We survey gas pipelines and compressor stations with unmanned aircraft, and our own maintenance workshop builds and repairs the fleet. Many sites have no runway, so we need a fixed-wing aircraft that takes off and lands vertically.

1. Volume: 40 aircraft a year.
2. It works from level, paved pads with 6 m clear between masts. Its longest piece must fit a 3.2 m van bed. Two people rig it with hand tools.
3. Take-off mass is at most 115 kg with full energy store and payload.
4. It carries 14 kg in a package of 400 x 250 x 180 mm, held by M5 screws on a 140 x 200 mm grid and fitted without removing the wings.
5. It also carries our camera turret: 2 kg, 24 V, 138 mm across, 180 mm from its flange to the lowest point, with four M4 threads on an 88 mm circle. The camera must see straight down and all round below the belly. It must not touch the ground on landing.
6. It cruises at 110 km/h for four hours and hovers for two minutes in all on each flight. Petrol and mains power are available at every station.
7. It bears 3.8 g with the full payload.
8. One control on the outside must stop everything that drives a rotor or propeller, whatever the flight computer commands.
9. Air temperature is -10 to +45 °C.
10. Workshop and suppliers: turning, milling, gear cutting, sheet work, welding, spinning, casting, forging, extrusion, plastics moulding and forming, rubber, printing in several plastics, wood routing and circuit boards. Laminate and carbon come as sheet, strip and tube. Nobody near us lays up composite shells.

## Design

## What the flight asks for

I size for 102 kg: 79 kg by adding up the pieces, 14 kg of payload and 8.6 kg of fuel. My target without fuel and payload is 71 kg, so weight must still come out.

- Hover: 102 x 9.81 / 4 = 250 N on average from each of four rotors. I estimate the full load's centre of mass 37 mm behind their middle, so the rear ones give 250 x (1 + 37 / 700) = 263 N.
- Cruise: with an assumed lift-to-drag ratio of 10, 100 N x 30.6 m/s / 0.7 = 4.4 kW at the propeller shaft.
- Payload at 3.8 g: 14 x 9.81 x 3.8 = 520 N.

## Lift and cruise kept apart

| Choice | Option | Result |
|---|---|---|
| Drive | **Four fixed electric lift rotors, petrol propeller** | Each works at one duty |
| | All electric | 4.4 kW / 0.9 x 4 h = 20 kWh, about 130 kg of cells at 150 Wh/kg; over the mass limit |
| | Tilting rotors fed by a generator | Four hinges under 400 N; one stuck in the change-over loses the aircraft |
| Lift rotor | **737 mm** | 3.0 min to an empty pack |
| | 500 mm | 1.47 times the power, 2.0 min; no reserve |
| Landing | **On the belly, propeller parked level** | No legs in the camera's view |
| | Legs | Over 215 mm long, to let the propeller turn |
| Body | **Formed shell on a load-bearing frame** | Suits 40 a year |
| | Injection-moulded shell | Tools for halves 2.4 m long, for 40 a year |

The propeller's tip reaches 163 - 381 = -218 mm, below the belly. The starter-generator therefore cranks the engine in the hover and parks the blades before landing.

## Rotors around the wing

Rotor axes lie 1,400 mm apart lengthwise and 1,750 mm across. The discs stay ahead of and behind the wing; the rear ones only just clear its trailing edge in plan. The front discs pass the propeller by 125 mm sideways (875 - 368.5 - 381).

Packs lie in the booms, which keeps the heavy leads short. A 75 mm box has 72 mm inside: 2.5 under the sled, 1.5 for the sled, 52 for the pack, 8 for a squeezed pad and 8 for the nut plate. One rotor at 400 N bends the boom with 400 x 0.588 = 235 N m at the front bolt, about 25 MPa.

That rotor also twists the wing with 400 x 0.7 = 280 N m. Tanks and hatches interrupt the wing's box, so a 50 x 46 mm carbon tube takes the twist at 40 MPa. Pinned collars pass it to aluminium ribs. At the root, two 8 mm pins 388 mm apart carry 720 N each.

## Wing and body

The wing skins are 0.8 mm laminate on 5 mm foam. A 45 x 38 mm carbon joiner carries the root bending at 3.8 g: 1,770 N (93% of half the lift) x 1.11 m = 1.96 kN m, or 450 MPa before the relief from wing and boom weight. The tube must be bought with lengthwise fibres for that stress.

Nobody can lay up the double curves, so I form them in 2.5 mm PPSU, which bears petrol and oil. A girder of laminate web and aluminium angle along each side joins engine, wing frames and payload pallet. A carbon tube takes the tail's 340 N m at 98 MPa. PPSU grows more than the girders, so they are bedded in polysulphide.

## Pieces and how they are made

| Pieces | Material | Process and what it asks |
|---|---|---|
| Fuselage, cowl, pallet | PPSU | Vacuum forming; belly and back slope 3° from the seam |
| Frames, webs, most ribs | Phenolic laminate | Laser cutting; flat pieces |
| Wing and tail skins | Phenolic laminate | Laser cutting, laid hot over a form; single curvature |
| Booms | Phenolic laminate | Wound box, sawn and drilled |
| Motor pods | PA6-GF30 | Injection moulding in drafted halves, welded; 160 pods a year |
| Engine mount, yokes, root and boom ribs | Aluminium 6061 | Laser cutting; accurate holes drilled in a jig |
| Hardpoints, collars, camera lift blocks | Aluminium 6061 | Milling |
| Longerons, posts, brackets | Aluminium 6061 | Sawn angle |
| Tanks | PA6 | Rotational moulding; rounded corners |
| Covers, saddles, camera doors | PA12 | Powder printing; no tools |
| Spinner | Aluminium 3003 | Spinning, then boring the rim |

Bought parts include engine, motors, controllers, servos, packs, carbon tubes, fuel fittings and avionics.

## Torque and force at each axis

| Axis | Need | Available |
|---|---|---|
| Lift rotor | 8.5 N m in hover, 14 at full speed | 10 rated, 15 peak |
| Propeller | 10 N m | 7,500 W / 733 rad/s = 10.2 N m |
| Aileron | 0.141 m² x 0.128 m x 572 Pa x 0.2 = 2.1 N m | 3 rated, 5 peak |
| Rudder | 0.071 m² x 0.157 m x 572 Pa x 0.25 = 1.6 N m | 3 rated, 5 peak |
| Elevators, throttle, camera doors | Smaller | 3 rated, 5 peak |
| Camera lift | About 100 N at 3.8 g | 150 N rated |

The gimbal's own motors drive pan and tilt. Two 6001 bearings in each lift motor take its thrust. The camera's Tr8 x 2 screw locks itself, so the camera stays up without power.

## One button, three contacts

Four 300 A contactors would be heavy and find no room on the battery sleds. Instead, the button's first contact cuts ignition, pump and fuel valve. The second opens the starter's contactor. The third opens an enable line that feeds the gate drivers of all four lift controllers. Releasing the button starts no lift rotor: the controllers wait to be armed anew.

## Leads, hoses and rigging

Blind-mate couplings at each wing root join power, signals, fuel and air data as the wing slides home. Leads to the lift controllers run through the wing's nose and down into the boom. Fuel flows from the wing tanks through a check valve for each side to a header tank.

The workshop builds avionics and frames on the bench, bonds them between the fuselage halves, then adds engine and cowl. In the field, each wing slides on the joiner and takes one M5 screw. The tailplane takes four screws and each boom two M8. The pallet drops out below with payload and camera, so the aircraft must first stand on trestles. Full, it puts 102 / 2 = 51 kg on each of two people, so the trestles need hand-cranked lifts; where they bear is to be worked out. The lift rotors go on last, after a stop test with bare lift motors.

## Check against the brief

| Need | Verdict |
|---|---|
| 40 a year | Not shown: the processes suit it, but the workshop's hours for each aircraft are to be worked out |
| 6 m pad, 3.2 m van | Met in size: span 5.18 m, length 2.88 m. Only 0.4 m is left at each wing tip; holding the hover there in wind is to be tested |
| Rigging by two people | To be tested |
| 115 kg | Met by estimate at 102 kg; to be weighed |
| 14 kg package | Met for room and fixings: the floor is 529 x 279 mm, with 193 mm up to the wing frame's shoulders and M5 nuts on the 140 x 200 mm grid. It goes in from below with the wings on; floor wants a proof load |
| Camera | Missed ahead: the propeller crosses the view towards the horizon. Met elsewhere: lowered, its centre is 107 mm below the belly and 27 mm below the open doors' edges. Its 138 mm pass the 164 mm opening, and the lift has the 88 mm circle for M4. Raised, it is behind shut doors; if the lift jams when down, the aircraft lands on the camera. I must ask you: may the blades cross the picture ahead, and may a jammed lift cost a camera? If not, the engine must sit over 0.11 m higher, and long folding legs must keep a jammed camera off the ground |
| 110 km/h, four hours | To be tested; 8.6 kg at about 1.8 kg/h gives 4.8 h |
| Two minutes' hover | 5.5 Ah / 110 A = 3.0 min to empty on average, and about 2.8 min for the rear packs, which lift 5% more; to be tested |
| 3.8 g | To be tested by proof load |
| Stop control | Met in the circuit, not yet in safe reach; to be proved on each aircraft |
| -10 to +45 °C | Missed in one case: the power board's feed diodes are estimated at 159 °C against 150 °C with every servo at rated torque. MOSFETs with their drivers must replace these diodes, and the board's heat be worked out anew. The packs' hover time at -10 °C is to be tested |

Weak spots, all of them still open:

- An open enable lead in the hover stops some or all of the lift rotors, and the aircraft falls. Controllers must report its state before each change to hover, which their specification doesn't ask for yet. A second line with its own fuse, button contact and root poles must keep the rotors enabled if one opens; it takes controllers that run on either of two enable inputs and report both.
- The button is 390 mm outside the nearest disc, but the way to it from behind is the 0.34 m between the fuselage and a rear disc, which turns 0.33 m above the ground. Crew must not walk in while rotors turn. The button must move to the tail, which ends 0.8 m behind those discs, within reach from behind; its leads grow longer.
- If the propeller fails to park within about 25° of level, it strikes the ground on landing. May that cost a propeller? If not, the aircraft needs the long legs after all, folding out of the camera's view. The belly wants a touchdown below 0.5 m/s on smooth ground. Skids protect only the rear; the front rests on the shell under the firewall, where a skid must be added.
- Engine cooling is a hand sum. Plastics and rubber near the exhaust need temperature measurements before release, also after shutdown.

## No flight yet with this stop circuit

The model that follows has none of these changes yet. Enable line, button, feed diodes, front skid and engine temperatures hold up its release, as do your answers on the camera and the propeller; the trestles hold up only the first loading.

design.py (build123d, millimetres) builds the pieces and their assembly, and ends with product, the parts list, where each made piece names the folder of its shop programs. Its other words: bodies: what moves as one, the first standing still; joins: how the copies of a body hold; joints: a tree, each at 0 in the pose drawn; stops: copies that meet at the end of a range; loops: pins that close a linkage; couples: gears, screws, belts and cables; cables: drawn only; order: each copy with the way it comes from, and how far; show: about six seconds of the product at work; yearly: how many are made in a year; spec: the ratings, loads, sizes and flows of such a product; drives: what moves each axis; tools: tool points with their payload; balances: it walks, flies, swims or balances; unit: two parts of one bought reducer or screw. Part 1 of 7:

FILE: design.py
"""X points forward, y along the left wing, z up. x = 0 lies midway between the rotors, z = 0 at the belly; the assembly is raised by FLYING."""
import cmath
import math
from contextlib import contextmanager
from functools import cache

from build123d import *


FLYING = 49.6  # the belly above the propeller's lower tip

# ---------------------------------------------------------------- fuselage
# The doubly curved shells of fuselage, pallet and cowl are not laid up but vacuum-formed in PPSU, which bears petrol, oil and 180 C, over a laminate frame that carries the loads
SKIN, BOND, BUTT, SEAM = 2.5, 0.13, 0.08, 0.6  # wall, glue line, half the glue line between two shells, gap round a cover
DRAFT = 3  # belly and back fall away from the centre seam
SIDE, HUMP, BELLY = 175, 145, -3
COWL_X, NOSE_X = 470, 806
# x, half width, belly, back, lower radius, upper radius, shoulder's step, its start, its end
HULL = [(-1770, 6, 144, 157, 4, 4, 0, 149.5, 151.5), (-1712, 20, 134, 161, 10, 10, 0, 146.5, 148.5), (-1640, 31, 127, 204, 26, 28, 0, 160, 168),
        (-1500, 50, 113, 231, 44, 47, 0, 165, 176), (-1350, 70, 98, 248, 44, 60, 0, 168, 180), (-1100, 104, 75, 267, 34, 44, 0, 180, 208),
        (-850, 143, 46, 283, 38, 44, 3, 188, 224), (-690, 166, 22, 295, 38, 38, 13, 195, 242), (-570, SIDE, 5, 304, 36, 32, 24, 200, 257),
        (-490, SIDE, BELLY, 311, 42, 28, 28, 202, 264), (-370, SIDE, BELLY, 324, 42, 20, SIDE - HUMP, 204, 266), (-130, SIDE, BELLY, 368, 42, 16, SIDE - HUMP, 204, 266),
        (-10, SIDE, BELLY, 378, 42, 16, SIDE - HUMP, 204, 266), (110, SIDE, BELLY, 366, 42, 18, SIDE - HUMP, 204, 266), (190, SIDE, BELLY, 340, 42, 22, SIDE - HUMP, 204, 266),
        (270, SIDE, BELLY, 309, 42, 33, 24, 200, 260), (390, SIDE, BELLY, 286, 42, 48, 8, 194, 224), (COWL_X, SIDE, BELLY, 278, 42, 54, 0, 192, 208)]
KEEL = [(-1892, 3.5, 120.5, 162.5, 3, 3), (-1890, 6.2, 118, 165, 5.6, 5.6), (-1884, 8, 116, 166, 7.4, 7.4), (-1810, 11, 102, 166, 10, 8), (-1730, 15, 89, 166, 14, 8), (-1650, 22, 84, 158, 21, 8),
        (-1560, 30, 88, 156, 29, 10), (-1450, 34, 95, 156, 33, 10), (-1330, 26, 106, 156, 25, 10)]
NOSE = [(COWL_X, SIDE, BELLY, 278, 42, 54), (500, SIDE, -2, 276, 43, 54), (560, 174, 1, 273, 46, 54), (640, 171, 11, 269, 58, 56), (710, 162, 29, 263, 78, 60), (760, 149, 49, 257, 90, 70),
        (786, 129, 63, 254, 90, 80), (798, 107, 70, 253, 86, 84), (NOSE_X, 92, 73, 253, 84, 84)]
HOOD = [(476, 88, 170, 266, 5, 42), (492, 104, 170, 284, 5, 46), (516, 113, 170, 295, 5, 48), (600, 115, 170, 290, 5, 48), (700, 107, 170, 278, 5, 48), (765, 84, 170, 265, 5, 48), (800, 44, 170, 243, 5, 36)]
HULL_RUNS, NOSE_RUNS = (-1640, -1280, -690, -370, -10, 190), (710, 786)  # where one loft meets the next
FIN = [(150, -1300, 20), (200, -1320, 27), (250, -1353, 25), (290, -1384, 23), (350, -1422, 21), (632, -1597, 14)]  # z, leading edge, half thickness
FIN_TOP, FIN_AFT = FIN[-1][0], (17, 12)  # half thickness at the rudder's foot and top
PALLET_X, PALLET_Z, PALLET_R, EAR_X, EAR_Z, EAR_R = -665, 50, 12, (-539, 430), 54, 22
PRY_NOTCH, PRY_D = (380, 51), 12  # in the pallet's rim, behind the front ears
EAR_DRAFT = 1.2  # the ears lean out
HATCH_X, HATCH_LONG, HATCH_WIDE, HATCH_R, HATCH_LAP = -820, 236, 156, 15, 17
HATCH_SCREWS = [(HATCH_X + a * 90, b * 86) for a in (-1, 1) for b in (-1, 1)]
SIDE_UNIT, SIDE_PITCH = (285, 136), 94  # the two screws in the side wall
SWITCH_AT, STOP_AT, STOP_D, FILLER_X, FILLER_Z = (-420, 136), (-365, 140), 16, -482, {1: 176, -1: 150}  # on the left side; a filler for each wing
FILLER_D = 14  # its M14 x 1 nut clamps shell and side web
ANTENNAS = [(-762, -30, 70), (-930, -30, 36)]  # x, y, height
SKID_AT, SKID, SKID_PITCH, SKID_RAMP = (-425, 112), (130, 26, 8), 70, 60
SKID_PAD = (116, 26, 3)  # between the skin over a skid and the payload floor: long, wide, under its nuts
# The halves of each shell are bonded on strips that lap their seam from inside
STRIP, STRIP_WALL, STRIP_GLUE, KEEL_STRIP_WALL, FIN_STRIP_WALL, LINER_WALL = 30, 1.5, 0.2, 2.5, 2, 1.2
SEAM_STRIPS = {"Back strip": (HULL, 1, (-1335, 460)), "Belly strip": (HULL, -1, (-1369, -940)), "Short belly strip": (HULL, -1, (-701, -667)),
               "Upper cowl strip": (HOOD, 1, (530, 760)), "Lower cowl strip": (NOSE, -1, (474, 775))}  # outline, back or belly, from and to
KEEL_STRIPS, FIN_STRIP = {"Keel strip": (-1714, -1420), "Keel liner": (-1850, -1715)}, (285, 611)

# Frames and what they carry
FRAME, PANEL, FIREWALL, ROOT_PLATE, SHIELD = 3, 4, 8, 8, 0.5  # frames and ribs; bulkhead and floors
FRAME_X, BULKHEAD_X, FORMER_X = (144, -290), -570, (-976, -1376)
BAY = 279
# A girder runs along each side from bulkhead to firewall: a laminate web and an aluminium angle. It is bedded on the shell in polysulphide, which lets the shell grow when warm
SIDE_WEB, SIDE_WEB_Z, SIDE_HOLES, SIDE_WINDOW = 2, (49, 192), (-225, 105, 4, 130, 84), (-440, -345, 116, 160)  # holes: first x, pitch, count, z, diameter; the window clears switch and stop button
LONGERON, LONGERON_TOP = (25, 2), 70  # leg, wall
# The firewall is bolted to a post on each girder. At 3.8 g the engine gives 450 N and 85 N m: 550 N in an upper bolt, 0.5 MPa in a post's bond
POST_Z, POST_SCREW_X, POST_SCREW_Z = 130, 15, (-45, -15, 15, 45)
# A carbon tube runs from the rear wing frame through bulkhead and formers to the fin's spar. It bears the tail's 340 N m alone with 100 MPa
TAIL_BOOM, TAIL_BOOM_Z, TAIL_BOOM_FALL, TAIL_BOOM_RUN = (50, 46), 292, 5.5, (-10, 1346)  # its height at the frame, from which it is measured
SPIGOT_SEAT, SPIGOT_FLANGE, SPIGOT_CONE, SPIGOT_PIN, SPIGOT_HOLLOW = 25, 3, (32, 18), (14, 10), (20, 30)  # the plug between tube and spar
FORMER_WAY = (42, 204, 20)  # for the tail's cables: y, z, diameter
TRUNK_Y, TRUNK_Z, GROMMET_Y, GROMMET_D = 157, 100, 125, 26
TRAY_Z, TRAY, CLEAT, CLEAT_HOLE, BATTERY_STOP = 170, (400, 190, 3), (15, 3), 9, 60
AUTOPILOT_X, BOARD_X, RADIO_X, GPS_AT = -905, -822, -745, (-650, 62)  # the receiver sees the sky beside the tail boom
BOARD, BOARD_R, BOARD_HOLES, SPACER = (80, 140, 1.6), 3, (70, 130), 10
DAMPER_HOLES, RADIO_HOLES, GPS_HOLES = (40, 136), (36, 76), (26, 26)
HEADER_AT, BACKUP_AT, STORE_HOLES, BACKUP, BACKUP_STRAPS = (70, 222), (-76, 222), (60, 60), (80, 110, 45), (200, 236)
IGNITION_AT, PUMP_AT, UNIT_PITCH = (122, 163), (0, 42), 60
CONTACTOR_AT, FEED_Y, FEED_Z, VALVE_X, VALVE_THREAD = (-144, 178), 15, 18, 29, (10, 8)  # the valves' places are about the header tank's middle

# ---------------------------------------------------------------- wing
HALF_SPAN, TIP_PLATE = 2591, 4
ROOT, TIP = (147, 186, -356), (HALF_SPAN - TIP_PLATE, 44, -270)  # y, leading edge, trailing edge
WING_Z, INCIDENCE, DIHEDRAL = 290, 1.5, 1.3
WING_SKIN, WING_EDGE, EDGE_STRIP = 0.8, 2, 10  # a strip of that width closes the trailing edge
# One side of an aerofoil: the slope of its straight rear part, then each curve toward the nose: its place in parts of the chord, the fall ahead of it in degrees, its radius
UPPER = (0.19, [(0.49, -2.5, 550), (0.255, 8.5, 280), (0.11, 25, 120), (0.03, 51, 38), (0, 90, 13)])
LOWER = (0.035, [(0.095, 9, 130), (0.027, 33, 28), (0, 90, 4.5)])
TAILFOIL = (0.095, [(0.41, 2, 500), (0.14, 13, 100), (0.03, 32, 16), (0, 90, 3)])
AILERON_Y, AILERON_CHORD, AILERON_HORN, AILERON_HINGES = (1483, 2584), 128, 1832, 4
AILERON_BAY, BAY_R = AILERON_Y[0] - 2.5, 3.5
PITOT_Y, PITOT_D, PITOT_OUT, PITOT_IN, PITOT_DROOP, PITOT_COLLAR = 1735, 8, 280, 60, 3, (11, 26)
TIP_DROP, TIP_SCREWS = (36, 31), [(0, 10), (-56, 11), (-112, 10)]

# Inside the wing
JOINER_D, JOINER_AT, JOINER_Y, SLEEVE_D = 45, (-10, 31), 604, 48
SPAR_X, WEB, CAP, DOUBLER, CRADLE = -41, 3, (25, 3), 4, (215, 40, 16)  # cradle: long, high, its lips behind the joiner's axis
REAR_SPAR_X, REAR_WEB, AILERON_SPAR = -240, 2, 5
CORE, CORE_NOSE, CORE_TAIL, CORE_R = 5, 0.17, 45, 4  # thick; it begins at that part of the chord, and ends so far ahead of the trailing edge; corners
CORE_LEAN = {1: 3, -1: -5.5}  # of the upper cores' edges, which stand square to the sheet: ahead of the spar and behind it
LINED = WING_SKIN + BOND + CORE
NOSE_STRIP, NOSE_RUN = 0.5, {"wing": (ROOT[0] + 11, TIP[0] - 8), "tail": (3, 811)}  # it laps the seam inside the leading edge: thick; from and to
BOOM_Y, HARDPOINT = 875, 20
# A wound carbon tube, bonded through the aluminium root and boom ribs, takes the lift rotors' torque past the tanks and hatches
TORQUE_TUBE, TORQUE_AT, TORQUE_Y, CONDUIT = (50, 46), (46, 16.5), (HUMP + 1, BOOM_Y + 56), (86, 17, 16)
# At each of these ribs a collar lengthens the bond and is pinned to the rib: 1.5 MPa in the glue at a rotor's 280 N m
COLLAR, COLLAR_EARS, COLLAR_PINS, COLLAR_PIN = (55, 40), (14, 8), (26, 19), 6  # across, long; the ears' width and thickness; a pin from the tube's axis
# name: middle, thickness, kind
RIBS = {"Root rib": (HUMP + 5.1, 10, "root"), "Nose rib A": (380, 3, "nose"), "Nose rib B": (600, 3, "nose"), "Inner boom rib": (BOOM_Y - 12.6, 5, "boom"), "Outer boom rib": (BOOM_Y + 12.6, 5, "boom"),
        "Nose rib C": (1190, 3, "nose"), "Aileron rib": (1478.5, 3, "long"), "Pitot rib": (PITOT_Y - 12.3, 3, "full"), "Outer rib A": (2010, 3, "full"), "Outer rib B": (2285, 4, "full"), "Tip rib": (TIP[0] - 2.5, 5, "tip")}
LIGHTENING = {"root": [(-98, 11, 20), (-172, 14, 26), (-208, 11, 16)], "boom": [(-4, 17, 28), (-90, 16, 28), (-163, 12, 16)]}  # x, z, diameter
WING_PINS, WING_STUD, PIN_BUSH, STUD, LOCK = [(126, 16), (-262, 11)], (-80, 36), (8, 12, 16), (12, 42, 18, 3), (24, 20, 18, 34)  # stud: shank, length, head; lock: long, wide, below and above the stud
WING_PLUG, AIR_HOLES, FUEL_HOLE, ENGAGE = (89, 20), [(111, 1), (111, 34)], (-130, 14), 10
COUPLINGS = {"Wing": (20, 16, 12, 22, 0), "Air": (9.8, 6, 2.6, 10, 1.4), "Fuel": (13.8, 10, 6, 14, 4)}  # barrel, nose, tail, its length, passage
TANKS = {"inner": (222, 832), "outer": (918, 1448)}
TANK_WALL, TANK_R, TANK_X, TANK_TAIL, TANK_PORT, VENT_Y = 2.5, 8, (-57, -232), 112, (-130, 11), 1520
DIP_SLANT, DIP_REACH = 30, {"pick-up": 12.8, "vent": 56}  # the rigid tube of a tank's fitting, and how far it reaches to the side
FUEL_HATCH_X, FUEL_HATCHES = -114, (221, BOOM_Y, 1490)  # in the upper skin, over each pair of hose joints
FUEL_FRAME, FUEL_WINDOW, FUEL_OPENING, FUEL_SCREWS, FUEL_COVER = (96, 128, 14), (78, 110, 8), (60, 94, 8), (69, 64), 1.9

# ---------------------------------------------------------------- tail
TAIL_Z, TAIL_SKIN, TAIL_EDGE = 650, 0.8, 1.7
TAIL_ROOT, TAIL_TIP = (0, -1568, -1825), (815, -1660, -1825)
ELEVATOR_CHORD, ELEVATOR_Y, ELEVATOR_HORN, ELEVATOR_HINGES = 60, (3, 815), 243, 3
RUDDER_HINGE, RUDDER_AFT, RUDDER_HORN, RUDDER_HINGES = ((-1711, 168), (-1741, 632)), ((-1890, 168), (-1875, 612)), 74, (30, 230, 420)
RUDDER_EDGE, RUDDER_SLOPE = 1.2, 0.085
TAIL_SKID = (-1722, -1664, 9)
TAIL_TUBE, TAIL_TUBE_X, TAIL_TUBE_LONG, TAIL_SPAR = 14, -1735, 1240, 5
TAIL_RIBS = {"Tail rib A": (165, 2), "Tail rib B": (400, 2), "Tail rib C": (610, 2), "Tail tip rib": (TAIL_TIP[0] - 1.5, 3)}
TAIL_BOLTS, TAIL_CABLE_X, TAIL_SEAT, TAIL_WELL, CAP_PLUG, CAP_PAD = (-1635, -1703), -1660, 6.4, 13, 20, (86, 22, 6)
FIN_POST = (8, 9, 10, 435)  # long, wide, from, to along the hinge
FIN_SPAR, FIN_SPAR_X, FIN_SPAR_FOOT, CROSSBAR, CROSSBAR_PITCH, TAIL_BLOCK = 8, -1680, 108, (92, 13.5), 76, 104  # the spar's crossbar: long, deep

# ---------------------------------------------------------------- servos and linkages
SERVO, SERVO_AXIS, SERVO_BACK, LUG, LUG_Y = (40, 38, 20), 10, 6, 4, (13, 15.5)  # case 40 x 20 with one hole in each lug
ARM, BALL, LINK, HINGE_GAP, HINGE_D, HINGE_PIN, HINGE_LONG = 26, 7, 16, 3, 5, 2, 19
HORN, HORN_X, HORN_FOOT = 3, -6, (-43, -14)
# A control surface: two skins on foam, a web at its nose that holds the hinges, and a horn that is a rib of its whole chord
SURFACE_SKIN, SURFACE_NOSE, NOSE_WEB, SURFACE_GLUE = 0.5, 4, 3, 0.08  # its nose lies that far behind the hinge
WINDOW, COVER_SCREWS = (-27, 47, -13, 53), [(x, y) for x in (-21, 41) for y in (-7, 47)]
# control: servo ahead of the hinge, servo above the hinge, thickness of its cover, foot of the horn
CONTROLS = {"aileron": (72, -5.5, 1.6, -16), "elevator": (72, 0, 1.4, -7.5), "rudder": (102, -6.5, SKIN + 0.15, -16)}

# ---------------------------------------------------------------- booms
BOOM, BOOM_WALL, BOOM_R, BOOM_END, BOOM_Z = 75, 1.5, 8, 640, 250
ROTOR_X, ROTOR_D, ROTOR_PITCH, ROTOR_HUB = 700, 737, 305, (40, 16)
ROTOR_TURN = {"front right": 42, "front left": 96, "rear right": 42, "rear left": 20}
POD_D, POD_Z, POD_R, POD_WALL, POD_TOP, NECK_Z = 112, (-54, 60), 10, 3, 4.5, (-43, 48)
POD_MOUTH, POD_DRAFT, INSERT_BOSS = 91, 0.6, 10  # open below, round the bell
POD_VENT, POD_VENT_Z, POD_SEAM_Z = 10, (-22, 0, 22), 36  # a row of vents in the pod's free end; its cap is one piece with it, and the seam a groove
BELL_WINDOW, BELL_WINDOW_Z = (24, 9), -58  # six, in the bell's shoulder
POD_SCREW_X, POD_SCREW_Z, PLUG_LONG = 608, 21, 48
PLATE, PLATE_CIRCLE, MOTOR_CIRCLE = (92, 6), 80, 50
MOTOR_VENT, MOTOR_VENT_CIRCLE, DRIVE_PIN_HOLE, CROSS_PIN_HOLE = 11, 72, 2.98, 3.98
HEAT_BREAK, POD_SLEEVE, BACKING = 1.5, (4.3, 6), (90, 64, 6)  # under the motor plate, round its screws, and under the pod's top
LEAD_D, LEAD_PITCH, LEAD_WAY = 7, 8, [(-116, -15), (-47, 38.7), (-17, 38.7)]  # the phases from the boom to the stator: x, z
SHELF, SHELF_KNEE, SHELF_END = 2, (-51, -40), -32  # it keeps them off the bell: thick, x of its bends and of its end
SHAFT_STEP, DRIVER, DRIVER_PINS, CROSS_PIN_Z, ROTOR_WASHER = 74.5, (36, 67, 77), 24, 71, (32, 5, 20, 2.5)
SADDLE_WIDE, SADDLE_WALL, SADDLE_LAND, SADDLE_JOINT, CUFF_X, SADDLE_AFT = 220, 3, 1, -95, 62, -318
BOOM_BOLTS, BOLT_SLEEVE = {"front": (112, 348, 334), "rear": (-205, 323, 323)}, (8.5, 14)  # x, under the head, hardpoint's seat; the spacer's bore and outside
HARDPOINT_LONG, SOLE, SOLE_Z, SOLE_HOLE, BOOM_PAD = 30, (20, 14), 295.5, 33, 20  # a hardpoint's foot, long and high, passes the skin and stands on a pad on the boom
BOOM_SLIDE = 160  # the saddle's cuff slides that far aft over the leading edge
BOOM_HOLE_X, NUT_PLATE, NUT_PLATE_PITCH = 80, (44, 24, 8), 28
SLED, SLED_Z, PACK, PACK_X, PACK_Y, STRAP_X = (1204, 69, 1.5), -33.5, (340, 50, 52), (245, -153), -7, 110
ESC, ESC_X, ESC_HOLES, SPREADER = (104, 48, 28), 510, (88, 34), (104, 52, 2.5)
ARMING_X, ARMING_Y, ARMING_Z, ARMING_BOX, ARMING_HOLES = 46, 6, -5, (54, 58, 54), (40, 40)
ARMING_D, ARMING_DEEP, CONTACT, CONTACT_PITCH = 40, 13, (8, 20), 16  # an M40 x 1.5 ring draws in a plug with four 8 mm contacts
FUSE, FUSE_HOLES, FUSE_AT, PAD, PAD_AFT = (60, 13, 18), (48, 0), (130, 27.5), (30, 24, 11), 5

# ---------------------------------------------------------------- engine
THRUST_Z, HUB_X, BACKPLATE, PROP_D, PROP_PITCH, PROP_HUB, PROP_TURN = 163, 809, 4, 762, 356, (64, 30), 147
SPINNER_D, SPINNER_LONG, SPINNER_WALL, SPINNER_SLOT = 176, 171, 1.2, (54, 38, 10)
SPINNER_SEAT, REGISTER, SPINNER_DRAW = 2, (174, 5.5), 0.2  # the backplate's shoulder; the bore in the rim and its depth; how far the tip is drawn in
SPINNER = [(7, SPINNER_WALL), (38, 12), (86, 100), (SPINNER_D / 2 - SPINNER_WALL, SPINNER_LONG)]  # poles of its inside: radius, distance from the tip
INLET_Y, INLET = 118, (22, 66)
VENT_X, VENTS_Y, VENT_D, EXHAUST_D = 498, (11, 29, 47), 12, 44  # where cooling air and exhaust leave
OUTLET_X, OUTLETS_Z, OUTLET_D = 535, (88, 132, 176), 36  # in the left cheek
COWL_SCREW_X, COWL_SCREW_Z, BAFFLE_SCREWS = 483, (57, 126, 177), [(593, 207), (580, 162), (724, 192), (716, 150)]
PROP_CIRCLE, PROP_WASHER, POST_D, POST_THREADS = 38, (56, 6), 16, ((10, 16), (5, 13))
ISOLATOR, ISOLATOR_PITCH, MOUNT, LUG_PITCH, LUG_X = (30, 25), 150, 8, 104, 600
ISOLATOR_NECK, CUSHION, SNUBBER = (16, 12), 12, 2  # in the mount and in the cushion ahead of it
CRUSH_BUSH = (16, 36, 3)  # through the firewall: shank, flange, its thickness
# A wall across the cowl lets the air of both inlets pass only through a shroud round the fins
PLENUM_X, PLENUM_WALL, PLENUM_SEAL, PLENUM_PLAY, PLENUM_LAP = 713, 2, 2, 4, 11
CRANKCASE_R, FIN_R, ENGINE_HEAD, SHROUD_WALL, SHROUD_X, SHROUD_Y, SHROUD_SCREW = 62, 58, (-138, -106), 1.5, (640, 677), (-104, -24), (690, 35.5)
CARB_SHIELD = (76, 104, 2)  # it turns the warm air and the exhaust's radiation away from the carburettor
CYLINDER_X, CARB_AT, CARB_FLANGE, THROTTLE_Z, THROTTLE_RISE, THROTTLE_TURN = 660, (572.5, -112), 606, 205, 24, 80
MUFFLER_AT, PORT_Y, WRAP, TAIL_PIPE = (660, -89), -122, 4, (134, 146, 182)
MUFFLER, MUFFLER_Y = (74, 44), (-75, 103)  # a flat can: 24 mm of cooling air pass between its wrap and the cowl's foil
STAY, STAY_Y, STAY_PITCH, BARRIER, BARRIER_X, BARRIER_Z = (44, 1.5), 64, 28, 1.5, (605, 710), 125
BRACKET, BRACKET_Z, BRACKET_BOLTS, BRACKET_BOLT_Y = (25, 4), (48, 188), (80, 130, 180), 14.9

# ---------------------------------------------------------------- payload floor, camera and its lift
CAMERA_X, BALL_Z, BALL_R, GIMBAL_Z, CARRIAGE_Z, STROKE = 300, 74, 68, 186, (226, 234), 184
FLOOR_Z, FLOOR_X, PALLET_RIB_X, VIDEO_X = (22 - PANEL, 22), (50, 440), (-490, -315, -140, 36, 144), 105
# The stringers lie on two aluminium yokes, which the ears' screws pin to the longerons: 200 N each at 3.8 g. A belly landing goes from the skids through the ribs' horns into the longerons
YOKE, YOKE_SEAT, YOKE_THREAD, YOKES = 10, 30, 15, {"Front yoke": (EAR_X[1], FLOOR_Z[0] - 0.1), "Rear yoke": (EAR_X[0], 24)}  # thick; height under a stringer; x and height in the middle
STRINGER, FOOT, FOOT_X, FOOT_Y, PAYLOAD_PITCH = 48, 16, (160, 410), 60, (140, 200)
LIFT_X, GUIDE_Y, GUIDE_D, BUSH = 195, 55, 10, (14, 30, 18)
BASE_Z, HEAD_Z, LIFT_BLOCK, BACKBONE = (22, 32), (260, 270), (172, 212, 70), 4
BEARING_SEAT = 22.02  # a 608, bonded with retaining compound
GIMBAL_CIRCLE, CARRIAGE_HOLE, LIFT_MOTOR_CIRCLE, LEAD = 88, 60, 26, 2
DOOR, DOOR_R, DOOR_AXIS, DOOR_NECK, NECK_X, NECK_ANGLE, DOOR_OPEN = 164, 10, (112, 35.2), (48, 62), 72, 140, 75
SILL = (77, 90, 70)  # the shut doors bear on it: from and to, off the camera's axis, and half its width
VIDEO_ANTENNA, VIDEO_ANTENNA_HOLES = (74, 100), (22, 22)

# ================================================================ ways of building
UP = (Align.CENTER, Align.CENTER, Align.MIN)
CUT, HERE = Mode.SUBTRACT, [Pos()]
SIDES = (1, -1)  # left, right


def tan(degrees):
    return math.tan(math.radians(degrees))


def steps(a, b, n):
    return [a + (b - a) * k / n for k in range(n + 1)]


def facing(at, way):
    """A place whose z points that way."""
    return Plane(at, z_dir=way).location


def grid(long, wide, z=0):
    return [Pos(x, y, z) for x in {-long / 2, long / 2} for y in {-wide / 2, wide / 2}]


def ring(d, count, z=0, first=0):
    return [Rot(0, 0, first + 360 * k / count) * Pos(d / 2, 0, z) for k in range(count)]


def boss(places, d, a, b, mode=Mode.ADD):
    """A round from z = a to z = b of each place."""
    with Locations(*[at * Pos(0, 0, min(a, b)) for at in places]):
        Cylinder(d / 2, abs(b - a), align=UP, mode=mode)


def bore(places, d, a, b):
    boss(places, d, a, b, CUT)


def sink(places, d):
    """A 90 degree countersink of that diameter, below z = 0 of each place."""
    with Locations(*[at * Pos(0, 0, -d / 2 + 0.5) for at in places]):
        Cone(0.5, d / 2 + 1, d / 2 + 0.5, align=UP, mode=CUT)


PITCH = {3: 0.5, 4: 0.7, 5: 0.8, 6: 1, 8: 1.25, 10: 1.5}
CLEAR, M3_SINK = {3: 3.4, 4: 4.5, 5: 5.5, 6: 6.6, 8: 9, 10: 11}, 6.75


def tapped(places, d, depth):
    """A blind thread below z = 0 of each place, drilled three pitches deeper."""
    bore(places, d, 0, -depth)
    bore(places, d - PITCH[d], 0, -depth - 3 * PITCH[d])


def block(x0, x1, y0, y1, z0, z1, r=0, mode=Mode.ADD, at=Pos()):
    """A box whose corners, seen along z, have the radius r."""
    with BuildSketch(Plane(at * Pos((x0 + x1) / 2, (y0 + y1) / 2, min(z0, z1)))) as plan:
        RectangleRounded(abs(x1 - x0), abs(y1 - y0), r) if r else Rectangle(abs(x1 - x0), abs(y1 - y0))
    extrude(plan.sketch, abs(z1 - z0), dir=Plane(at).z_dir, mode=mode)


def prism(plane, corners, a, b, r=0, mode=Mode.ADD):
    """A polygon on that plane, from a to b along its normal."""
    with BuildSketch(plane.offset(min(a, b))) as plan:
        Polygon(*(corners if sum(p[0] * q[1] - p[1] * q[0] for p, q in zip(corners, corners[1:] + corners[:1])) > 0 else corners[::-1]), align=None)
        if r:
            fillet(plan.vertices(), r)
    extrude(plan.sketch, abs(b - a), dir=plane.z_dir, mode=mode)


def turned(*corners, mode=Mode.ADD, at=Pos()):
    """The profile (radius, z), revolved about z."""
    with BuildSketch(Plane(at * Plane.XZ.location)) as profile:
        Polygon(*corners, align=None)
    revolve(profile.sketch, Axis(at), mode=mode)


# ================================================================ the outer skin
def row_at(rows, x):
    """The row at x, on curves that pass through the given rows and never overshoot them."""
    rates = [[(v - u) / (b[0] - a[0]) for u, v in zip(a, b)] for a, b in zip(rows, rows[1:])]
    slopes = [rates[0], *([2 * p * q / (p + q) if p * q > 0 else 0 for p, q in zip(a, b)] for a, b in zip(rates, rates[1:])), rates[-1]]
    k = min(max(sum(r[0] <= x for r in rows) - 1, 0), len(rows) - 2)
    h = rows[k + 1][0] - rows[k][0]
    t = (x - rows[k][0]) / h
    if not 0 <= t <= 1:
        return [a + (x - rows[k][0]) * r for a, r in zip(rows[k], rates[k])]
    return [(1 + 2 * t) * (1 - t) ** 2 * a + t * (1 - t) ** 2 * h * p + t * t * (3 - 2 * t) * b + t * t * (t - 1) * h * q for a, b, p, q in zip(rows[k], rows[k + 1], slopes[k], slopes[k + 1])]


def trace(curves):
    """Points and headings along lines (two poles) and cubics (four). A half section runs from one edge of its parting plane, v = 0, to the other, with u rising."""
    out = []
    for poles, strips in curves:
        p = [complex(*q) for q in poles]
        a, b, c, d = p if len(p) == 4 else steps(*p, 3)
        for t in steps(0, 1, strips)[bool(out):]:
            way = (1 - t) ** 2 * (b - a) + 2 * t * (1 - t) * (c - b) + t * t * (d - c)
            out.append(((1 - t) ** 3 * a + 3 * t * (1 - t) ** 2 * b + 3 * t * t * (1 - t) * c + t ** 3 * d, way / abs(way)))
    return out


def corner(a, tip, b):
    return [a, *(tuple(p + (q - p) * 0.56 for p, q in zip(end, tip)) for end in (a, b)), b]


def body_section(rows, strips):
    """Half a section of the fuselage at x: belly, corner, side, shoulder, hump, corner, back. u is z, v is y."""
    def at(x):
        _, wide, z0, z1, r0, r1, *shoulder = row_at(rows, x)
        lean, top = tan(DRAFT), wide - (shoulder[0] if shoulder else 0)
        low, high = (z0 + wide * lean + r0, wide), (z1 - top * lean - r1, top)
        belly, back = (z0 + (wide - r0) * lean, wide - r0), (z1 - (top - r1) * lean, top - r1)
        side = [([low, high], 1)]
        if shoulder:
            _, a, b = shoulder
            side = [([low, (a, wide)], 1), ([(a, wide), (a + (b - a) * 0.45, wide), (b - (b - a) * 0.35, top), (b, top)], strips), ([(b, top), high], 1)]
        return trace([([(z0, 0), belly], 1), (corner(belly, (low[0] - r0, wide), low), strips), *side, (corner(high, (high[0] + r1, top), back), strips), ([back, (z1, 0)], 1)])
    return at


def hinge_x(z):
    (x0, z0), (x1, z1) = RUDDER_HINGE
    return x0 + (x1 - x0) * (z - z0) / (z1 - z0)


def fin_section(z):
    """u is x, v is y."""
    _, nose, thick = row_at(FIN, z)
    tail = hinge_x(z) + HINGE_GAP
    aft = FIN_AFT[0] + (FIN_AFT[1] - FIN_AFT[0]) * (z - RUDDER_HINGE[0][1]) / (FIN_TOP - RUDDER_HINGE[0][1])
    at = lambda part, high: (nose + (tail - nose) * part, high)
    flank, wall, fore = (tail + 7.5, aft), (tail + 0.3, aft - 7), at(0.06, 0.64 * thick)
    return trace([([(tail, 0), wall], 1), (corner(wall, (tail + 0.6, aft - 0.3), flank), 3), ([flank, at(0.8, aft + (thick - aft) * 0.55), at(0.62, thick), at(0.45, thick)], 6),
                  ([at(0.45, thick), at(0.28, thick), at(0.14, 0.88 * thick), fore], 7), ([fore, at(0.02, 0.52 * thick), (nose - 0.2, 0.28 * thick), (nose, 0)], 8)])


def chord_at(y, root=ROOT, tip=TIP):
    part = (abs(y) - root[0]) / (tip[0] - root[0])
    return tuple(a + (b - a) * part for a, b in zip(root[1:], tip[1:]))


def foil_section(shape, edge, root=ROOT, tip=TIP):
    """One side of an aerofoil at y, from the rounded trailing edge to the nose. u is x, v is the height off the chord."""
    def at(y):
        (slope, curves), (nose, tail) = shape, chord_at(y, root, tip)
        here, way = complex(tail + edge, edge), cmath.rect(1, math.atan(slope))
        points = [(complex(tail, 0), 1j), (here, way)]
        for part, fall, r in curves:
            here += way * (nose - part * (nose - tail) - here.real) / way.real
            turn = cmath.phase(way) + math.radians(fall)
            centre = here - way * r * (math.tan(turn / 2) + 1j)
            points += [(centre + 1j * r * heading, heading) for heading in (way * cmath.rect(1, -a) for a in steps(0, turn, math.ceil(turn / 0.3)))]
            way = points[-1][1]
        return points + [(complex(nose, 0), way)]
    return at


hull_section, keel_section, nose_section, hood_section = body_section(HULL, 16), body_section(KEEL, 6), body_section(NOSE, 18), body_section(HOOD, 8)
wing_section = {1: foil_section(UPPER, WING_EDGE), -1: foil_section(LOWER, WING_EDGE)}
tail_section = foil_section(TAILFOIL, TAIL_EDGE, TAIL_ROOT, TAIL_TIP)


def inset(section, s, wall, thick=0):
    """The section at s, moved in by a wall that is measured square to the skin; a plate of that thickness then fits inside."""
    out = []
    for (p, way), (a, _), (b, _) in zip(section(s), section(s - 0.5), section(s + 0.5)):
        inward = way * -1j
        slope = abs(((b - a) * inward.conjugate()).real)
        out.append((p + inward * (wall * min(math.hypot(1, slope), 2) + slope * thick / 2), way))
    return [(complex(p.real, 0) if k in (0, len(out) - 1) else p, way) for k, (p, way) in enumerate(out)]


def curves_of(points, space):
    return [Edge.make_bezier(*(space(q) for q in (a, a + u * abs(b - a) / 3, b - v * abs(b - a) / 3, b))) for (a, u), (b, v) in zip(points, points[1:])]


def half_body(section, space, stations, wall=0, count=16):
    """One side of a body, lofted from station to station through so many sections, and closed by flat faces."""
    outline = lambda s: curves_of(inset(section, s, wall), space(s))
    skins = [Shell.make_loft([Wire(outline(s)) for s in steps(a, b, count)], count == 1) for a, b in zip(stations, stations[1:])]
    ends = [Wire([*edges, Edge.make_line(edges[-1] @ 1, edges[0] @ 0)]) for edges in (outline(stations[0]), outline(stations[-1]))]
    off_plane = space(0)(1j) - space(0)(0j)
    seam = [e for part in skins + ends for e in part.edges() if all(abs(off_plane.dot(v.center())) < 0.0001 for v in e.vertices())]
    return Solid(Shell([f for skin in skins for f in skin.faces()] + [Face(w) for w in (*ends, Wire(seam))]))


def wall_between(outer, inner, *openings):
    """The shell between two bodies that end on the same planes."""
    is_open = lambda f: f.geom_type == GeomType.PLANE and any(all(p.contains(v.center(), 0.001) for v in f.vertices()) for p in openings)
    rims = Sketch([f for f in outer.faces() if is_open(f)]) - [f for f in inner.faces() if is_open(f)]
    return Solid(Shell([f for body in (outer, inner) for f in body.faces() if not is_open(f)] + rims.faces()))


def other_side(shape, plane=Plane.XZ):
    return mirror(shape, plane, mode=Mode.PRIVATE)


def drill(holes, above=2, mode=CUT):
    """Holes of several sizes in one go: place, diameter, depth."""
    add([Solid.make_cylinder(d / 2, depth + above).moved(at * Pos(0, 0, -depth)) for at, d, depth in holes], mode=mode)


def whole_wire(upper, lower, space):
    edges = curves_of(upper, space) + curves_of([(p.conjugate(), -way.conjugate()) for p, way in lower[::-1]], space)
    if upper[0][0].imag:
        edges.append(Edge.make_line(space(lower[0][0].conjugate()), space(upper[0][0])))
    return Wire(edges)


def backward(points):
    return [(p, -way) for p, way in points[::-1]]


def round_nose(upper, lower):
    """One line of points from the upper side round to the lower."""
    return upper + [(p.conjugate(), way.conjugate()) for p, way in backward(lower)]


def band(outer, inner, space):
    """The outline of a wall between two lines of points."""
    a, b = curves_of(outer, space), curves_of(backward(inner), space)
    return Wire([*a, Edge.make_line(a[-1] @ 1, b[0] @ 0), *b, Edge.make_line(b[-1] @ 1, a[0] @ 0)])


def across(x):
    return lambda p: Vector(x, p.imag, p.real)


def level(z):
    return lambda p: Vector(p.real, p.imag, z)


def spanwise(y, up=1):
    return lambda p: Vector(p.real, y, up * p.imag)


def height_at(points, u):
    """v of a half section at u."""
    (a, p), (b, q) = next((m, n) for m, n in zip(points, points[1:]) if m[0].real <= u <= n[0].real)
    h = b.real - a.real
    t = (u - a.real) / h
    return (1 + 2 * t) * (1 - t) ** 2 * a.imag + t * t * (3 - 2 * t) * b.imag + h * t * (1 - t) * ((1 - t) * p.imag / p.real - t * q.imag / q.real)


def wing_height(x, y, up, wall=0):
    return up * height_at(inset(wing_section[up], y, wall), x)


def hull_place(x, y, up, wall=0, rows=HULL):
    """A place on the flat of the back (up = 1) or belly, with z pointing out."""
    z = lambda s: row_at(rows, s)[3 if up > 0 else 2] - up * abs(y) * tan(DRAFT)
    return facing((x, y, z(x)), (-up * (z(x + 0.5) - z(x - 0.5)), math.copysign(tan(DRAFT), y), up)) * Pos(0, 0, -wall)


@cache
def fin_body(wall=0):
    return half_body(fin_section, level, (FIN[0][0], FIN[-2][0], FIN_TOP), wall, 10)


def keel_body(wall=0):
    return half_body(keel_section, across, (KEEL[0][0] + wall, KEEL[2][0], KEEL[-1][0]), wall)


@cache
def hull_body(wall=0):
    """The left half of fuselage, fin and ventral fin; with a wall, the room inside."""
    return half_body(hull_section, across, (HULL[0][0] + wall, *HULL_RUNS, COWL_X), wall).fuse(keel_body(wall), fin_body(wall))


def wing_body(up, wall=0, run=(ROOT[0], TIP[0])):
    """The left wing above (up = 1) or below its chord plane."""
    return half_body(wing_section[up], lambda y: spanwise(y, up), run, wall, 1)


def tail_body(up, wall=0, run=(-TAIL_TIP[0], 0, TAIL_TIP[0])):
    return half_body(tail_section, lambda y: spanwise(y, up), run, wall, 1)


def foil_body(upper, lower, stations, wall):
    """A length of the whole aerofoil, thinner by wall; it ends at the heel of the trailing edge."""
    return Solid.make_loft([whole_wire(inset(upper, y, wall)[1:], inset(lower, y, wall)[1:], spanwise(y)) for y in stations], True)


def reach_of(above, place):
    """How far along its z that place is from a skin; above(point) is a point's height over that skin."""
    far = 0
    for _ in range(4):
        a, b = (above((place * Pos(0, 0, z)).position) for z in (far, far + 0.1))
        far -= 0.1 * a / (b - a)
    return far


# ================================================================ where things lie
CHORD = Pos(0, 0, WING_Z) * Rot(0, -INCIDENCE, 0)
WING = {s: CHORD * Rot(s * DIHEDRAL, 0, 0) for s in SIDES}
TAIL = Pos(0, 0, TAIL_Z)
SWEEP = math.degrees(math.atan2(TIP[2] - ROOT[2], TIP[0] - ROOT[0]))  # of the trailing edge, forward


def wedge(shape, edge, ahead):
    """Height of the straight rear part of an aerofoil, that far ahead of the trailing edge."""
    return edge + shape[0] * (ahead - edge)


HINGE_Z = (wedge(UPPER, WING_EDGE, AILERON_CHORD) - wedge(LOWER, WING_EDGE, AILERON_CHORD)) / 2


def aileron_hinge(y):
    """In the wing: x forward, y along the hinge."""
    return Pos(chord_at(y)[1] + AILERON_CHORD, y, HINGE_Z) * Rot(0, 0, -math.copysign(SWEEP, y))


def elevator_hinge(y):
    return Pos(TAIL_ROOT[2] + ELEVATOR_CHORD, y, 0)


def rudder_hinge(up):
    """That far up the hinge: x forward, y down the hinge, z to the left."""
    (x0, z0), (x1, z1) = RUDDER_HINGE
    return Plane((x0, 0, z0), x_dir=(z1 - z0, 0, x0 - x1), z_dir=(0, 1, 0)).location * Pos(0, -up, 0)


def spread(a, b, count, margin):
    return steps(a + margin, b - margin, count - 1)


AILERON_PINS, ELEVATOR_PINS = spread(*AILERON_Y, AILERON_HINGES, 70), spread(*ELEVATOR_Y, ELEVATOR_HINGES, 70)


def horn_place(control, s):
    return {"aileron": aileron_hinge(s * AILERON_HORN), "elevator": elevator_hinge(s * ELEVATOR_HORN), "rudder": rudder_hinge(RUDDER_HORN)}[control]


def servo_place(control, s):
    """On the servo's axis, in the plane of its arm, which points to -z."""
    return horn_place(control, s) * Pos(CONTROLS[control][0], 0, CONTROLS[control][1])


def servo_hand(control, s):
    """The ways, along x and y, in which the case lies from the arm."""
    return {"aileron": (-1, -s), "elevator": (1, -s), "rudder": (-1, -1)}[control]


def window_of(control, s, more, z0, z1, mode, at=None):
    sx, sy = servo_hand(control, s)
    x0, x1, y0, y1 = WINDOW
    block(sx * (x0 - more), sx * (x1 + more), sy * (y0 - more), sy * (y1 + more), z0, z1, 6 + more, mode, at or servo_place(control, s))


def pitot_place(s):
    """In the wing, at the leading edge, with z forward."""
    return Pos(chord_at(PITOT_Y)[0], s * PITOT_Y, 0) * Rot(0, 90 + PITOT_DROOP, 0)


def over_boom(x, s=1, z=WING_Z):
    """An upright place over the boom, as the wing sees it."""
    return WING[s].inverse() * Pos(x, s * BOOM_Y, z)


def on_root(x, z, s, y=HUMP):
    """A place on the hump's side, pointing out along the wing."""
    return CHORD * facing((x, s * y, z), (0, s, 0))


def on_side(x, z, s, y=SIDE):
    return facing((x, s * y, z), (0, s, 0))


def on_firewall(y, z, x=COWL_X + SHIELD):
    return Plane((x, y, z), x_dir=(0, 1, 0), z_dir=(1, 0, 0)).location


ROOT_IN, ROOT_OUT = HUMP - SKIN - BOND - ROOT_PLATE, RIBS["Root rib"][0] + RIBS["Root rib"][1] / 2  # the faces behind the root plate and the root rib
ROOT_COUPLINGS = [("Wing", WING_PLUG), *(("Air", at) for at in AIR_HOLES), ("Fuel", FUEL_HOLE)]  # each plug enters its socket as the wing slides home
# x, z, diameter in the fuselage and in the root rib
ROOT_HOLES = [(*JOINER_AT, SLEEVE_D + 0.3, SLEEVE_D + 0.3), *((*pin, PIN_BUSH[1] + 0.2, PIN_BUSH[0] + 0.1) for pin in WING_PINS), (*WING_STUD, STUD[0] + 0.5, STUD[0] + 0.1),
              *((*at, COUPLINGS[kind][0] + 0.2, COUPLINGS[kind][0] + 0.2) for kind, at in ROOT_COUPLINGS)]
LOCK_Y = ROOT_IN - 0.1 - LOCK[1] / 2
LOCKS = {s: Pos(on_root(*WING_STUD, s, LOCK_Y).position) for s in SIDES}
ANTENNA_PLACES = [hull_place(x, y, 1) for x, y, *_ in ANTENNAS]
SKID_PLACES = [Pos(SKID_AT[0], s * SKID_AT[1], BELLY + SKID_AT[1] * tan(DRAFT)) * Rot(180 + s * DRAFT, 0, 0) for s in SIDES]
SKID_SCREWS = [at * p for at in SKID_PLACES for p in grid(SKID_PITCH, 0)]

FILLERS = {s: on_side(FILLER_X, z, 1) for s, z in FILLER_Z.items()}
HEADER = on_firewall(*HEADER_AT, BULKHEAD_X + PANEL)
SIDE_WALL = SKIN + BOND + SIDE_WEB
GIRDER_Y, GIRDER_X = SIDE - SIDE_WALL - 0.1, (BULKHEAD_X + PANEL + 0.1, COWL_X - FIREWALL - 0.1)  # what is bonded to a side web begins here; its two ends
TAIL_AXIS = Pos(FRAME_X[1], 0, TAIL_BOOM_Z) * Rot(0, -90 - TAIL_BOOM_FALL, 0)  # z runs aft along the tail boom


def tail_boom_z(x):
    return TAIL_BOOM_Z + (x - FRAME_X[1]) * tan(TAIL_BOOM_FALL)


def shell_holes(s):
    """The drilled holes of a fuselage half: place on the skin, diameter, depth."""
    holes = [(on_root(x, z, s), d, 6) for x, z, d, _ in ROOT_HOLES if d < 25]
    holes += [(Pos(hull_place(*tuple(LOCKS[s].position)[:2], 1).position), 10, 6)]
    holes += [(on_side(SIDE_UNIT[0] + k * SIDE_PITCH / 2, SIDE_UNIT[1], s), CLEAR[4], 6) for k in SIDES]
    holes += [(hull_place(x, y, -1), CLEAR[4], 6) for x, y in HATCH_SCREWS if y * s > 0]
    holes += [(rudder_hinge(up) * facing((HINGE_GAP, 0, 0), (-1, 0, 0)), HINGE_D + 0.2, 6) for up in RUDDER_HINGES]
    return holes + ([(on_side(*SWITCH_AT, s), 6.2, 6), (on_side(*STOP_AT, s), STOP_D + 0.5, 9), *((at, FILLER_D + 0.5, 8) for at in FILLERS.values())] if s > 0 else [(at, 6.2, 6) for at in ANTENNA_PLACES])


def skin_holes(up, s):
    """The drilled holes of a wing skin, likewise."""
    holes = [(pitot_place(s) * Pos(0, 0, 2), PITOT_D + 0.2, 14)]
    if up > 0:
        return holes + [(over_boom(x, s, seat + 16), 15, 24) for x, _, seat in BOOM_BOLTS.values()]
    holes += [(facing((TANK_PORT[0], s * VENT_Y, -20), (0, 0, -1)), 6, 20)]
    holes += [(facing((at.position.X, at.position.Y, -25), (0, 0, -1)), SOLE_HOLE, 24) for at in (over_boom(x, s, SOLE_Z + 5) for x, *_ in BOOM_BOLTS.values())]  # for the hardpoints' feet
    return holes + [(over_boom(BOOM_HOLE_X, s) * Rot(180, 0, 0), 16, 20)]


def pallet_outline(more):
    """The pallet seen from the side, with its ears."""
    with BuildSketch(Plane.XZ) as side:
        with Locations((PALLET_X - more, PALLET_Z + more)):
            Rectangle(COWL_X - PALLET_X + 100, 200, align=(Align.MIN, Align.MAX))
        with Locations(*[(x, EAR_Z - 4) for x in EAR_X]):
            Circle(EAR_R + more)
        fillet([v for v in side.vertices() if abs(v.Y - PALLET_Z - more) < 0.01 and PALLET_X + 5 < v.X < COWL_X], PALLET_R - more)
        fillet(side.vertices().group_by(Axis.X)[0].sort_by(Axis.Y)[-1], PALLET_R + more)
    return side.sketch


# ================================================================ fuselage
@cache
def hull_shell():
    return wall_between(hull_body(), hull_body(SKIN), Plane.XZ, Plane.YZ.offset(COWL_X), Plane.XY.offset(FIN_TOP))


@cache
def open_hull():
    with BuildPart() as openings:
        block(KEEL[0][0] - 10, COWL_X + 10, -10, BUTT, -20, FIN_TOP + 10)
        extrude(pallet_outline(SEAM), SIDE + 10, both=True)
        block(HATCH_X - HATCH_LONG / 2, HATCH_X + HATCH_LONG / 2, -HATCH_WIDE / 2, HATCH_WIDE / 2, 0, 100, HATCH_R)
        boss([on_root(*JOINER_AT, 1)], ROOT_HOLES[0][2], 5, -10)
    return hull_shell() - openings.part


@cache
def make_fuselage_half(s):
    with BuildPart() as half:
        add(open_hull() if s > 0 else other_side(open_hull()))
        with BuildPart(mode=CUT):
            drill(shell_holes(s), mode=Mode.ADD)
            if s < 0:
                window_of("rudder", s, SEAM / 2, -30, -2, Mode.ADD)
    return half.part


@cache
def hull_length(stations, outer, inner, section=hull_section):
    """A length of the left side's skin, between two depths."""
    return wall_between(*(half_body(section, across, stations, wall) for wall in (outer, inner)), Plane.XZ, *(Plane.YZ.offset(x) for x in stations))


def pallet_section(x):
    """The fuselage's belly and corner, with a side that leans out."""
    *belly, (foot, _) = hull_section(x)[:18]
    way = complex(1, tan(EAR_DRAFT))
    foot -= 0.1j
    return [*belly, (foot, way / abs(way)), (foot + 60 * way, way / abs(way)), (complex(foot.real + 120, 0), -1j)]


PALLET_RUNS = (*HULL_RUNS[2:], COWL_X)
PALLET_HOLES = [(on_side(x, EAR_Z, s), CLEAR[5], 6) for x in EAR_X for s in SIDES] + [(at, CLEAR[4], 6) for at in SKID_SCREWS]


@cache
def make_pallet():
    with BuildPart() as pallet:
        add(hull_length(PALLET_RUNS, 0, SKIN, pallet_section))
        extrude(pallet_outline(0), SIDE + 10, both=True, mode=Mode.INTERSECT)
        block(CAMERA_X - DOOR / 2, CAMERA_X + DOOR / 2, -DOOR / 2, DOOR / 2, -10, 20, DOOR_R, CUT)  # camera door
        bore([on_side(*PRY_NOTCH, 1)], PRY_D, 2, -8)
        mirror(about=Plane.XZ)
        drill(PALLET_HOLES)
    return pallet.part


@cache
def make_tail_hatch():
    long, wide = HATCH_LONG / 2 + HATCH_LAP / 2, HATCH_WIDE / 2 + HATCH_LAP
    with BuildPart() as hatch:
        add(hull_length((HATCH_X - long - 10, HATCH_X + long + 10), -2, -0.15))
        block(HATCH_X - long, HATCH_X + long, -wide, wide, 0, 90, 20, Mode.INTERSECT)
        bore([hull_place(x, y, -1) for x, y in HATCH_SCREWS], CLEAR[4], 5, -3)
        mirror(about=Plane.XZ)
    return hatch.part


def baffle_place(s):
    """The plane of the heat shield inside the cowl's cheek; z points out."""
    a, b = (Vector(x, s * (row_at(NOSE, x)[1] - 7), 0) for x in (BAFFLE_SCREWS[1][0], BAFFLE_SCREWS[2][0]))
    return Plane(a, x_dir=b - a, z_dir=(b - a).cross(Vector(0, 0, -s))).location


def baffle_holes(s):
    return [Pos(x - BAFFLE_SCREWS[1][0], -s * z, 0) for x, z in BAFFLE_SCREWS]


HOOD_RUNS = (HOOD[0][0], HOOD[2][0], HOOD[-1][0])
EXHAUST = on_side(MUFFLER_AT[0], THRUST_Z + MUFFLER_AT[1], 1)
OUTLETS = [on_side(OUTLET_X, z, 1) for z in OUTLETS_Z]


def cheek_body(wall=0):
    return half_body(nose_section, across, (COWL_X + SEAM, *NOSE_RUNS, NOSE_X), wall, 10)


def baffle_screws(s):
    """Where the heat shield's screws bear on the cowl."""
    reach = lambda at: max(reach_of(lambda p: abs(p.Y) - height_at(nose_section(p.X), p.Z), at * rim) for rim in ring(5.7, 8))
    return [at * Pos(0, 0, reach(at) + 0.02) for at in (baffle_place(s) * hole for hole in baffle_holes(s))]


def cowl_holes(s):
    """Place, diameter, depth."""
    holes = [(on_side(COWL_SCREW_X, z, s), CLEAR[4], 6) for z in COWL_SCREW_Z] + [(at, CLEAR[3], 6) for at in baffle_screws(s)]
    return holes + [(hull_place(VENT_X, s * y, 1, rows=HOOD), VENT_D, 9) for y in VENTS_Y]


def inlet(s):
    return on_firewall(s * INLET_Y, THRUST_Z, NOSE_X) * Rot(0, 0, 90)


@cache
def open_cowl():
    outer, inner = (cheek_body(wall).fuse(half_body(hood_section, across, HOOD_RUNS, wall, 10)) for wall in (0, SKIN))
    with BuildPart() as openings:
        block(COWL_X - 10, NOSE_X + 10, -10, BUTT, -20, 320)
        with BuildSketch(Plane(inlet(1))):
            SlotOverall(INLET[1], INLET[0])
        extrude(amount=-35)
    return wall_between(outer, inner, Plane.XZ, Plane.YZ.offset(COWL_X + SEAM), Plane.YZ.offset(NOSE_X)) - openings.part


@cache
def make_cowl_half(s):
    with BuildPart() as cowl:
        add(open_cowl() if s > 0 else other_side(open_cowl()))
        drill(cowl_holes(s) + [(EXHAUST, EXHAUST_D, 33), *((at, OUTLET_D, 6) for at in OUTLETS)] * (s > 0))
    return cowl.part


@cache
def make_baffle_frame(s):
    """Four posts that hold the heat shield off the cowl, and the bars between them"""
    corners = [tuple(baffle_holes(s)[k].position)[:2] for k in (0, 1, 3, 2)]
    with BuildPart() as frame:
        with BuildSketch(Plane(baffle_place(s))):
            for a, b in zip(corners, corners[1:]):
                SlotCenterPoint(((a[0] + b[0]) / 2, (a[1] + b[1]) / 2), b, 12)
        extrude(amount=4)
        posts = [baffle_place(s) * at for at in baffle_holes(s)]
        boss(posts, 10, 0, 14)
        add(cheek_body(SKIN + BOND) if s > 0 else other_side(cheek_body(SKIN + BOND)), mode=Mode.INTERSECT)
        bore(posts, CLEAR[3], 0, 14)
    return frame.part


@cache
def make_tail_skid():
    x0, x1, thick = TAIL_SKID
    with BuildPart() as skid:
        prism(Plane.XZ, [(x0, 100), (x0, 84), (x0 + 10, 86 - thick), (x1 - 14, 83 - thick), (x1, 81), (x1, 100)], -8, 8, 4)
        split(bisect_by=Plane.ZX)
        add(keel_body(-0.15), mode=CUT)
        mirror(about=Plane.XZ)
    return skid.part


@cache
def make_belly_skid():
    long, wide, thick = SKID
    with BuildPart() as skid:
        prism(Plane.XZ, [(-long / 2, 0), (long / 2, 0), (long / 2 - thick * tan(SKID_RAMP), thick), (-long / 2 + thick * tan(SKID_RAMP), thick)], -wide / 2, wide / 2)
        bore(grid(SKID_PITCH, 0), CLEAR[4], 0, thick)
        sink(grid(SKID_PITCH, 0, thick), 9)
    return skid.part


@cache
def make_skid_pad():
    """It hangs below z = 0, on the slope of the belly, and passes a skid's load to the payload floor"""
    long, wide, seat = SKID_PAD
    sole = lambda y: (y, BELLY + (SKID_AT[1] + y) * tan(DRAFT) + SKIN + BOND - FLOOR_Z[0])
    screws = [SKID_PADS[0].inverse() * at for at in SKID_SCREWS[:2]]
    with BuildPart() as pad:
        prism(Plane.YZ, [sole(-wide / 2), sole(wide / 2), (wide / 2, 0), (-wide / 2, 0)], -long / 2, long / 2)
        bore(screws, CLEAR[4], 0, -20)
        bore(screws, 14, -SKIN - seat, -20)
        block(-19, 19, -wide, -2.5, -1.6, 0, mode=CUT)  # a payload nut's flange lies here
    return pad.part


SKID_PADS = [Pos(SKID_AT[0], s * SKID_AT[1], FLOOR_Z[0]) * Rot(0, 0, 90 - 90 * s) for s in SIDES]


def seam_z(rows, up, x, wall):
    """z of the centre seam of a back (up = 1) or belly, that far inside."""
    z = lambda s: row_at(rows, s)[3 if up > 0 else 2]
    return z(x) - up * wall * math.hypot(1, z(x + 0.5) - z(x - 0.5))


def seam_line(name, wall, more=0):
    rows, up, (x0, x1) = SEAM_STRIPS[name]
    return Edge.make_spline([Vector(x, 0, seam_z(rows, up, x, wall)) for x in steps(x0 - more, x1 + more, max(round((x1 - x0) / 20), 4))])


def seam_slope(name):
    """Across a strip, from its middle to its edge."""
    return Vector(0, 1, -SEAM_STRIPS[name][1] * tan(DRAFT)) * STRIP / 2


@cache
def make_seam_strip(name):
    a, b = (seam_line(name, SKIN + BOND + wall) for wall in (0, STRIP_WALL))
    with BuildPart() as strip:
        add(Solid.extrude(Face(Wire([a, Edge.make_line(a @ 1, b @ 1), b, Edge.make_line(b @ 0, a @ 0)])), seam_slope(name)))
        mirror(about=Plane.XZ)
    return strip.part


def strip_notch(name, x, thick):
    """The way for that strip through a frame that begins at x."""
    rows, up, _ = SEAM_STRIPS[name]
    z = up * min(up * seam_z(rows, up, at, SKIN + BOND + STRIP_WALL + 0.03) for at in (x, x + thick))
    edge = STRIP / 2 + 0.5
    prism(Plane.XY, [(-edge, z - up * edge * tan(DRAFT)), (0, z), (edge, z - up * edge * tan(DRAFT)), (edge, z + up * 10), (-edge, z + up * 10)], 0, thick, mode=CUT)


@cache
def make_keel_strip(name):
    """A trough in the keel's sole; behind the fin, a liner of its whole section."""
    keep, thick = (slice(6), KEEL_STRIP_WALL) if name == "Keel strip" else (slice(None), LINER_WALL)
    outline = lambda x: band(*(inset(keel_section, x, SKIN + STRIP_GLUE + wall)[keep] for wall in (0, thick)), across(x))
    with BuildPart() as strip:
        add(Solid.make_loft([outline(x) for x in steps(*KEEL_STRIPS[name], 16)]))
        mirror(about=Plane.XZ)
    return strip.part


@cache
def make_fin_strip():
    outline = lambda z: band(*(inset(fin_section, z, SKIN + STRIP_GLUE + wall)[16:] for wall in (0, FIN_STRIP_WALL)), level(z))
    with BuildPart() as strip:
        add(Solid.make_loft([outline(z) for z in steps(*FIN_STRIP, 12)]))
        mirror(about=Plane.XZ)
    return strip.part


def frame_outline(x, thick, glue=BOND):
    """The fuselage's inside for a plate that begins at x: y across, z up."""
    return Face(whole_wire(*[inset(hull_section, x + thick / 2, SKIN + glue, thick)] * 2, lambda p: Vector(p.imag, p.real, 0)))


def trunk_slots(thick):
    for s in SIDES:
        block(s * TRUNK_Y - 7, s * TRUNK_Y + 7, TRUNK_Z - 20, TRUNK_Z + 24, 0, thick, 6, CUT)


def tail_boom_hole(x, thick):
    """Through a frame that begins at x; it is oval, as the tube passes aslant."""
    r = TAIL_BOOM[0] / 2
    with BuildSketch(Plane(Pos(0, tail_boom_z(x + thick / 2)))) as oval:
        Ellipse(r + 0.08, r * math.hypot(1, tan(TAIL_BOOM_FALL)) + thick / 2 * tan(TAIL_BOOM_FALL) + 0.05)
    extrude(oval.sketch, thick, mode=CUT)


BRACKET_Y = SIDE - SKIN - 0.1


def firewall_holes():
    """y, z, diameter."""
    holes = [(p.position.X, THRUST_Z + p.position.Y, CRUSH_BUSH[0] + 0.2) for p in grid(ISOLATOR_PITCH, ISOLATOR_PITCH)]
    holes += [(s * (BRACKET_Y - BRACKET_BOLT_Y), z, CLEAR[4]) for s in SIDES for z in BRACKET_BOLTS]
    holes += [(IGNITION_AT[0], IGNITION_AT[1] + k * UNIT_PITCH / 2, CLEAR[4]) for k in SIDES] + [(PUMP_AT[0] + k * UNIT_PITCH / 2, PUMP_AT[1], CLEAR[4]) for k in SIDES]
    holes += [(CARB_AT[1] + x, THROTTLE_Z - POST_Y, 3.2) for x in LUG_SCREWS]
    return holes + [(s * GROMMET_Y, TRUNK_Z, GROMMET_D) for s in SIDES]


LUG_SCREWS = (-SERVO_AXIS - LUG, SERVO[0] - SERVO_AXIS + LUG)
POST_Y = LUG_Y[1] + 5.5


@cache
def make_firewall(thick=FIREWALL):
    with BuildPart() as wall:
        extrude(frame_outline(COWL_X - FIREWALL, FIREWALL + 4), thick, dir=(0, 0, 1))
        drill([(Pos(y, z, thick), d, thick) for y, z, d in firewall_holes()])
    return wall.part


@cache
def make_wing_frame(x):
    with BuildPart() as frame:
        extrude(frame_outline(x, FRAME), FRAME, dir=(0, 0, 1))
        top = row_at(HULL, x)[3] - 48
        prism(Plane.XY, [(-BAY / 2, 0), (BAY / 2, 0), (BAY / 2, 215), (110, top), (-110, top), (-BAY / 2, 215)], 0, FRAME, 25, CUT)
        block(-200, 200, -20, LONGERON_TOP + 0.1, 0, FRAME, mode=CUT)
        for s in SIDES:
            block(s * GIRDER_Y, s * 200, 0, SIDE_WEB_Z[1] + 0.3, 0, FRAME, mode=CUT)
        if x == FRAME_X[1]:
            boss([Pos(0, TAIL_BOOM_Z)], TAIL_BOOM[0] + 28, 0, FRAME)
            tail_boom_hole(x, FRAME)
        trunk_slots(FRAME)
        strip_notch("Back strip", x, FRAME)
    return frame.part
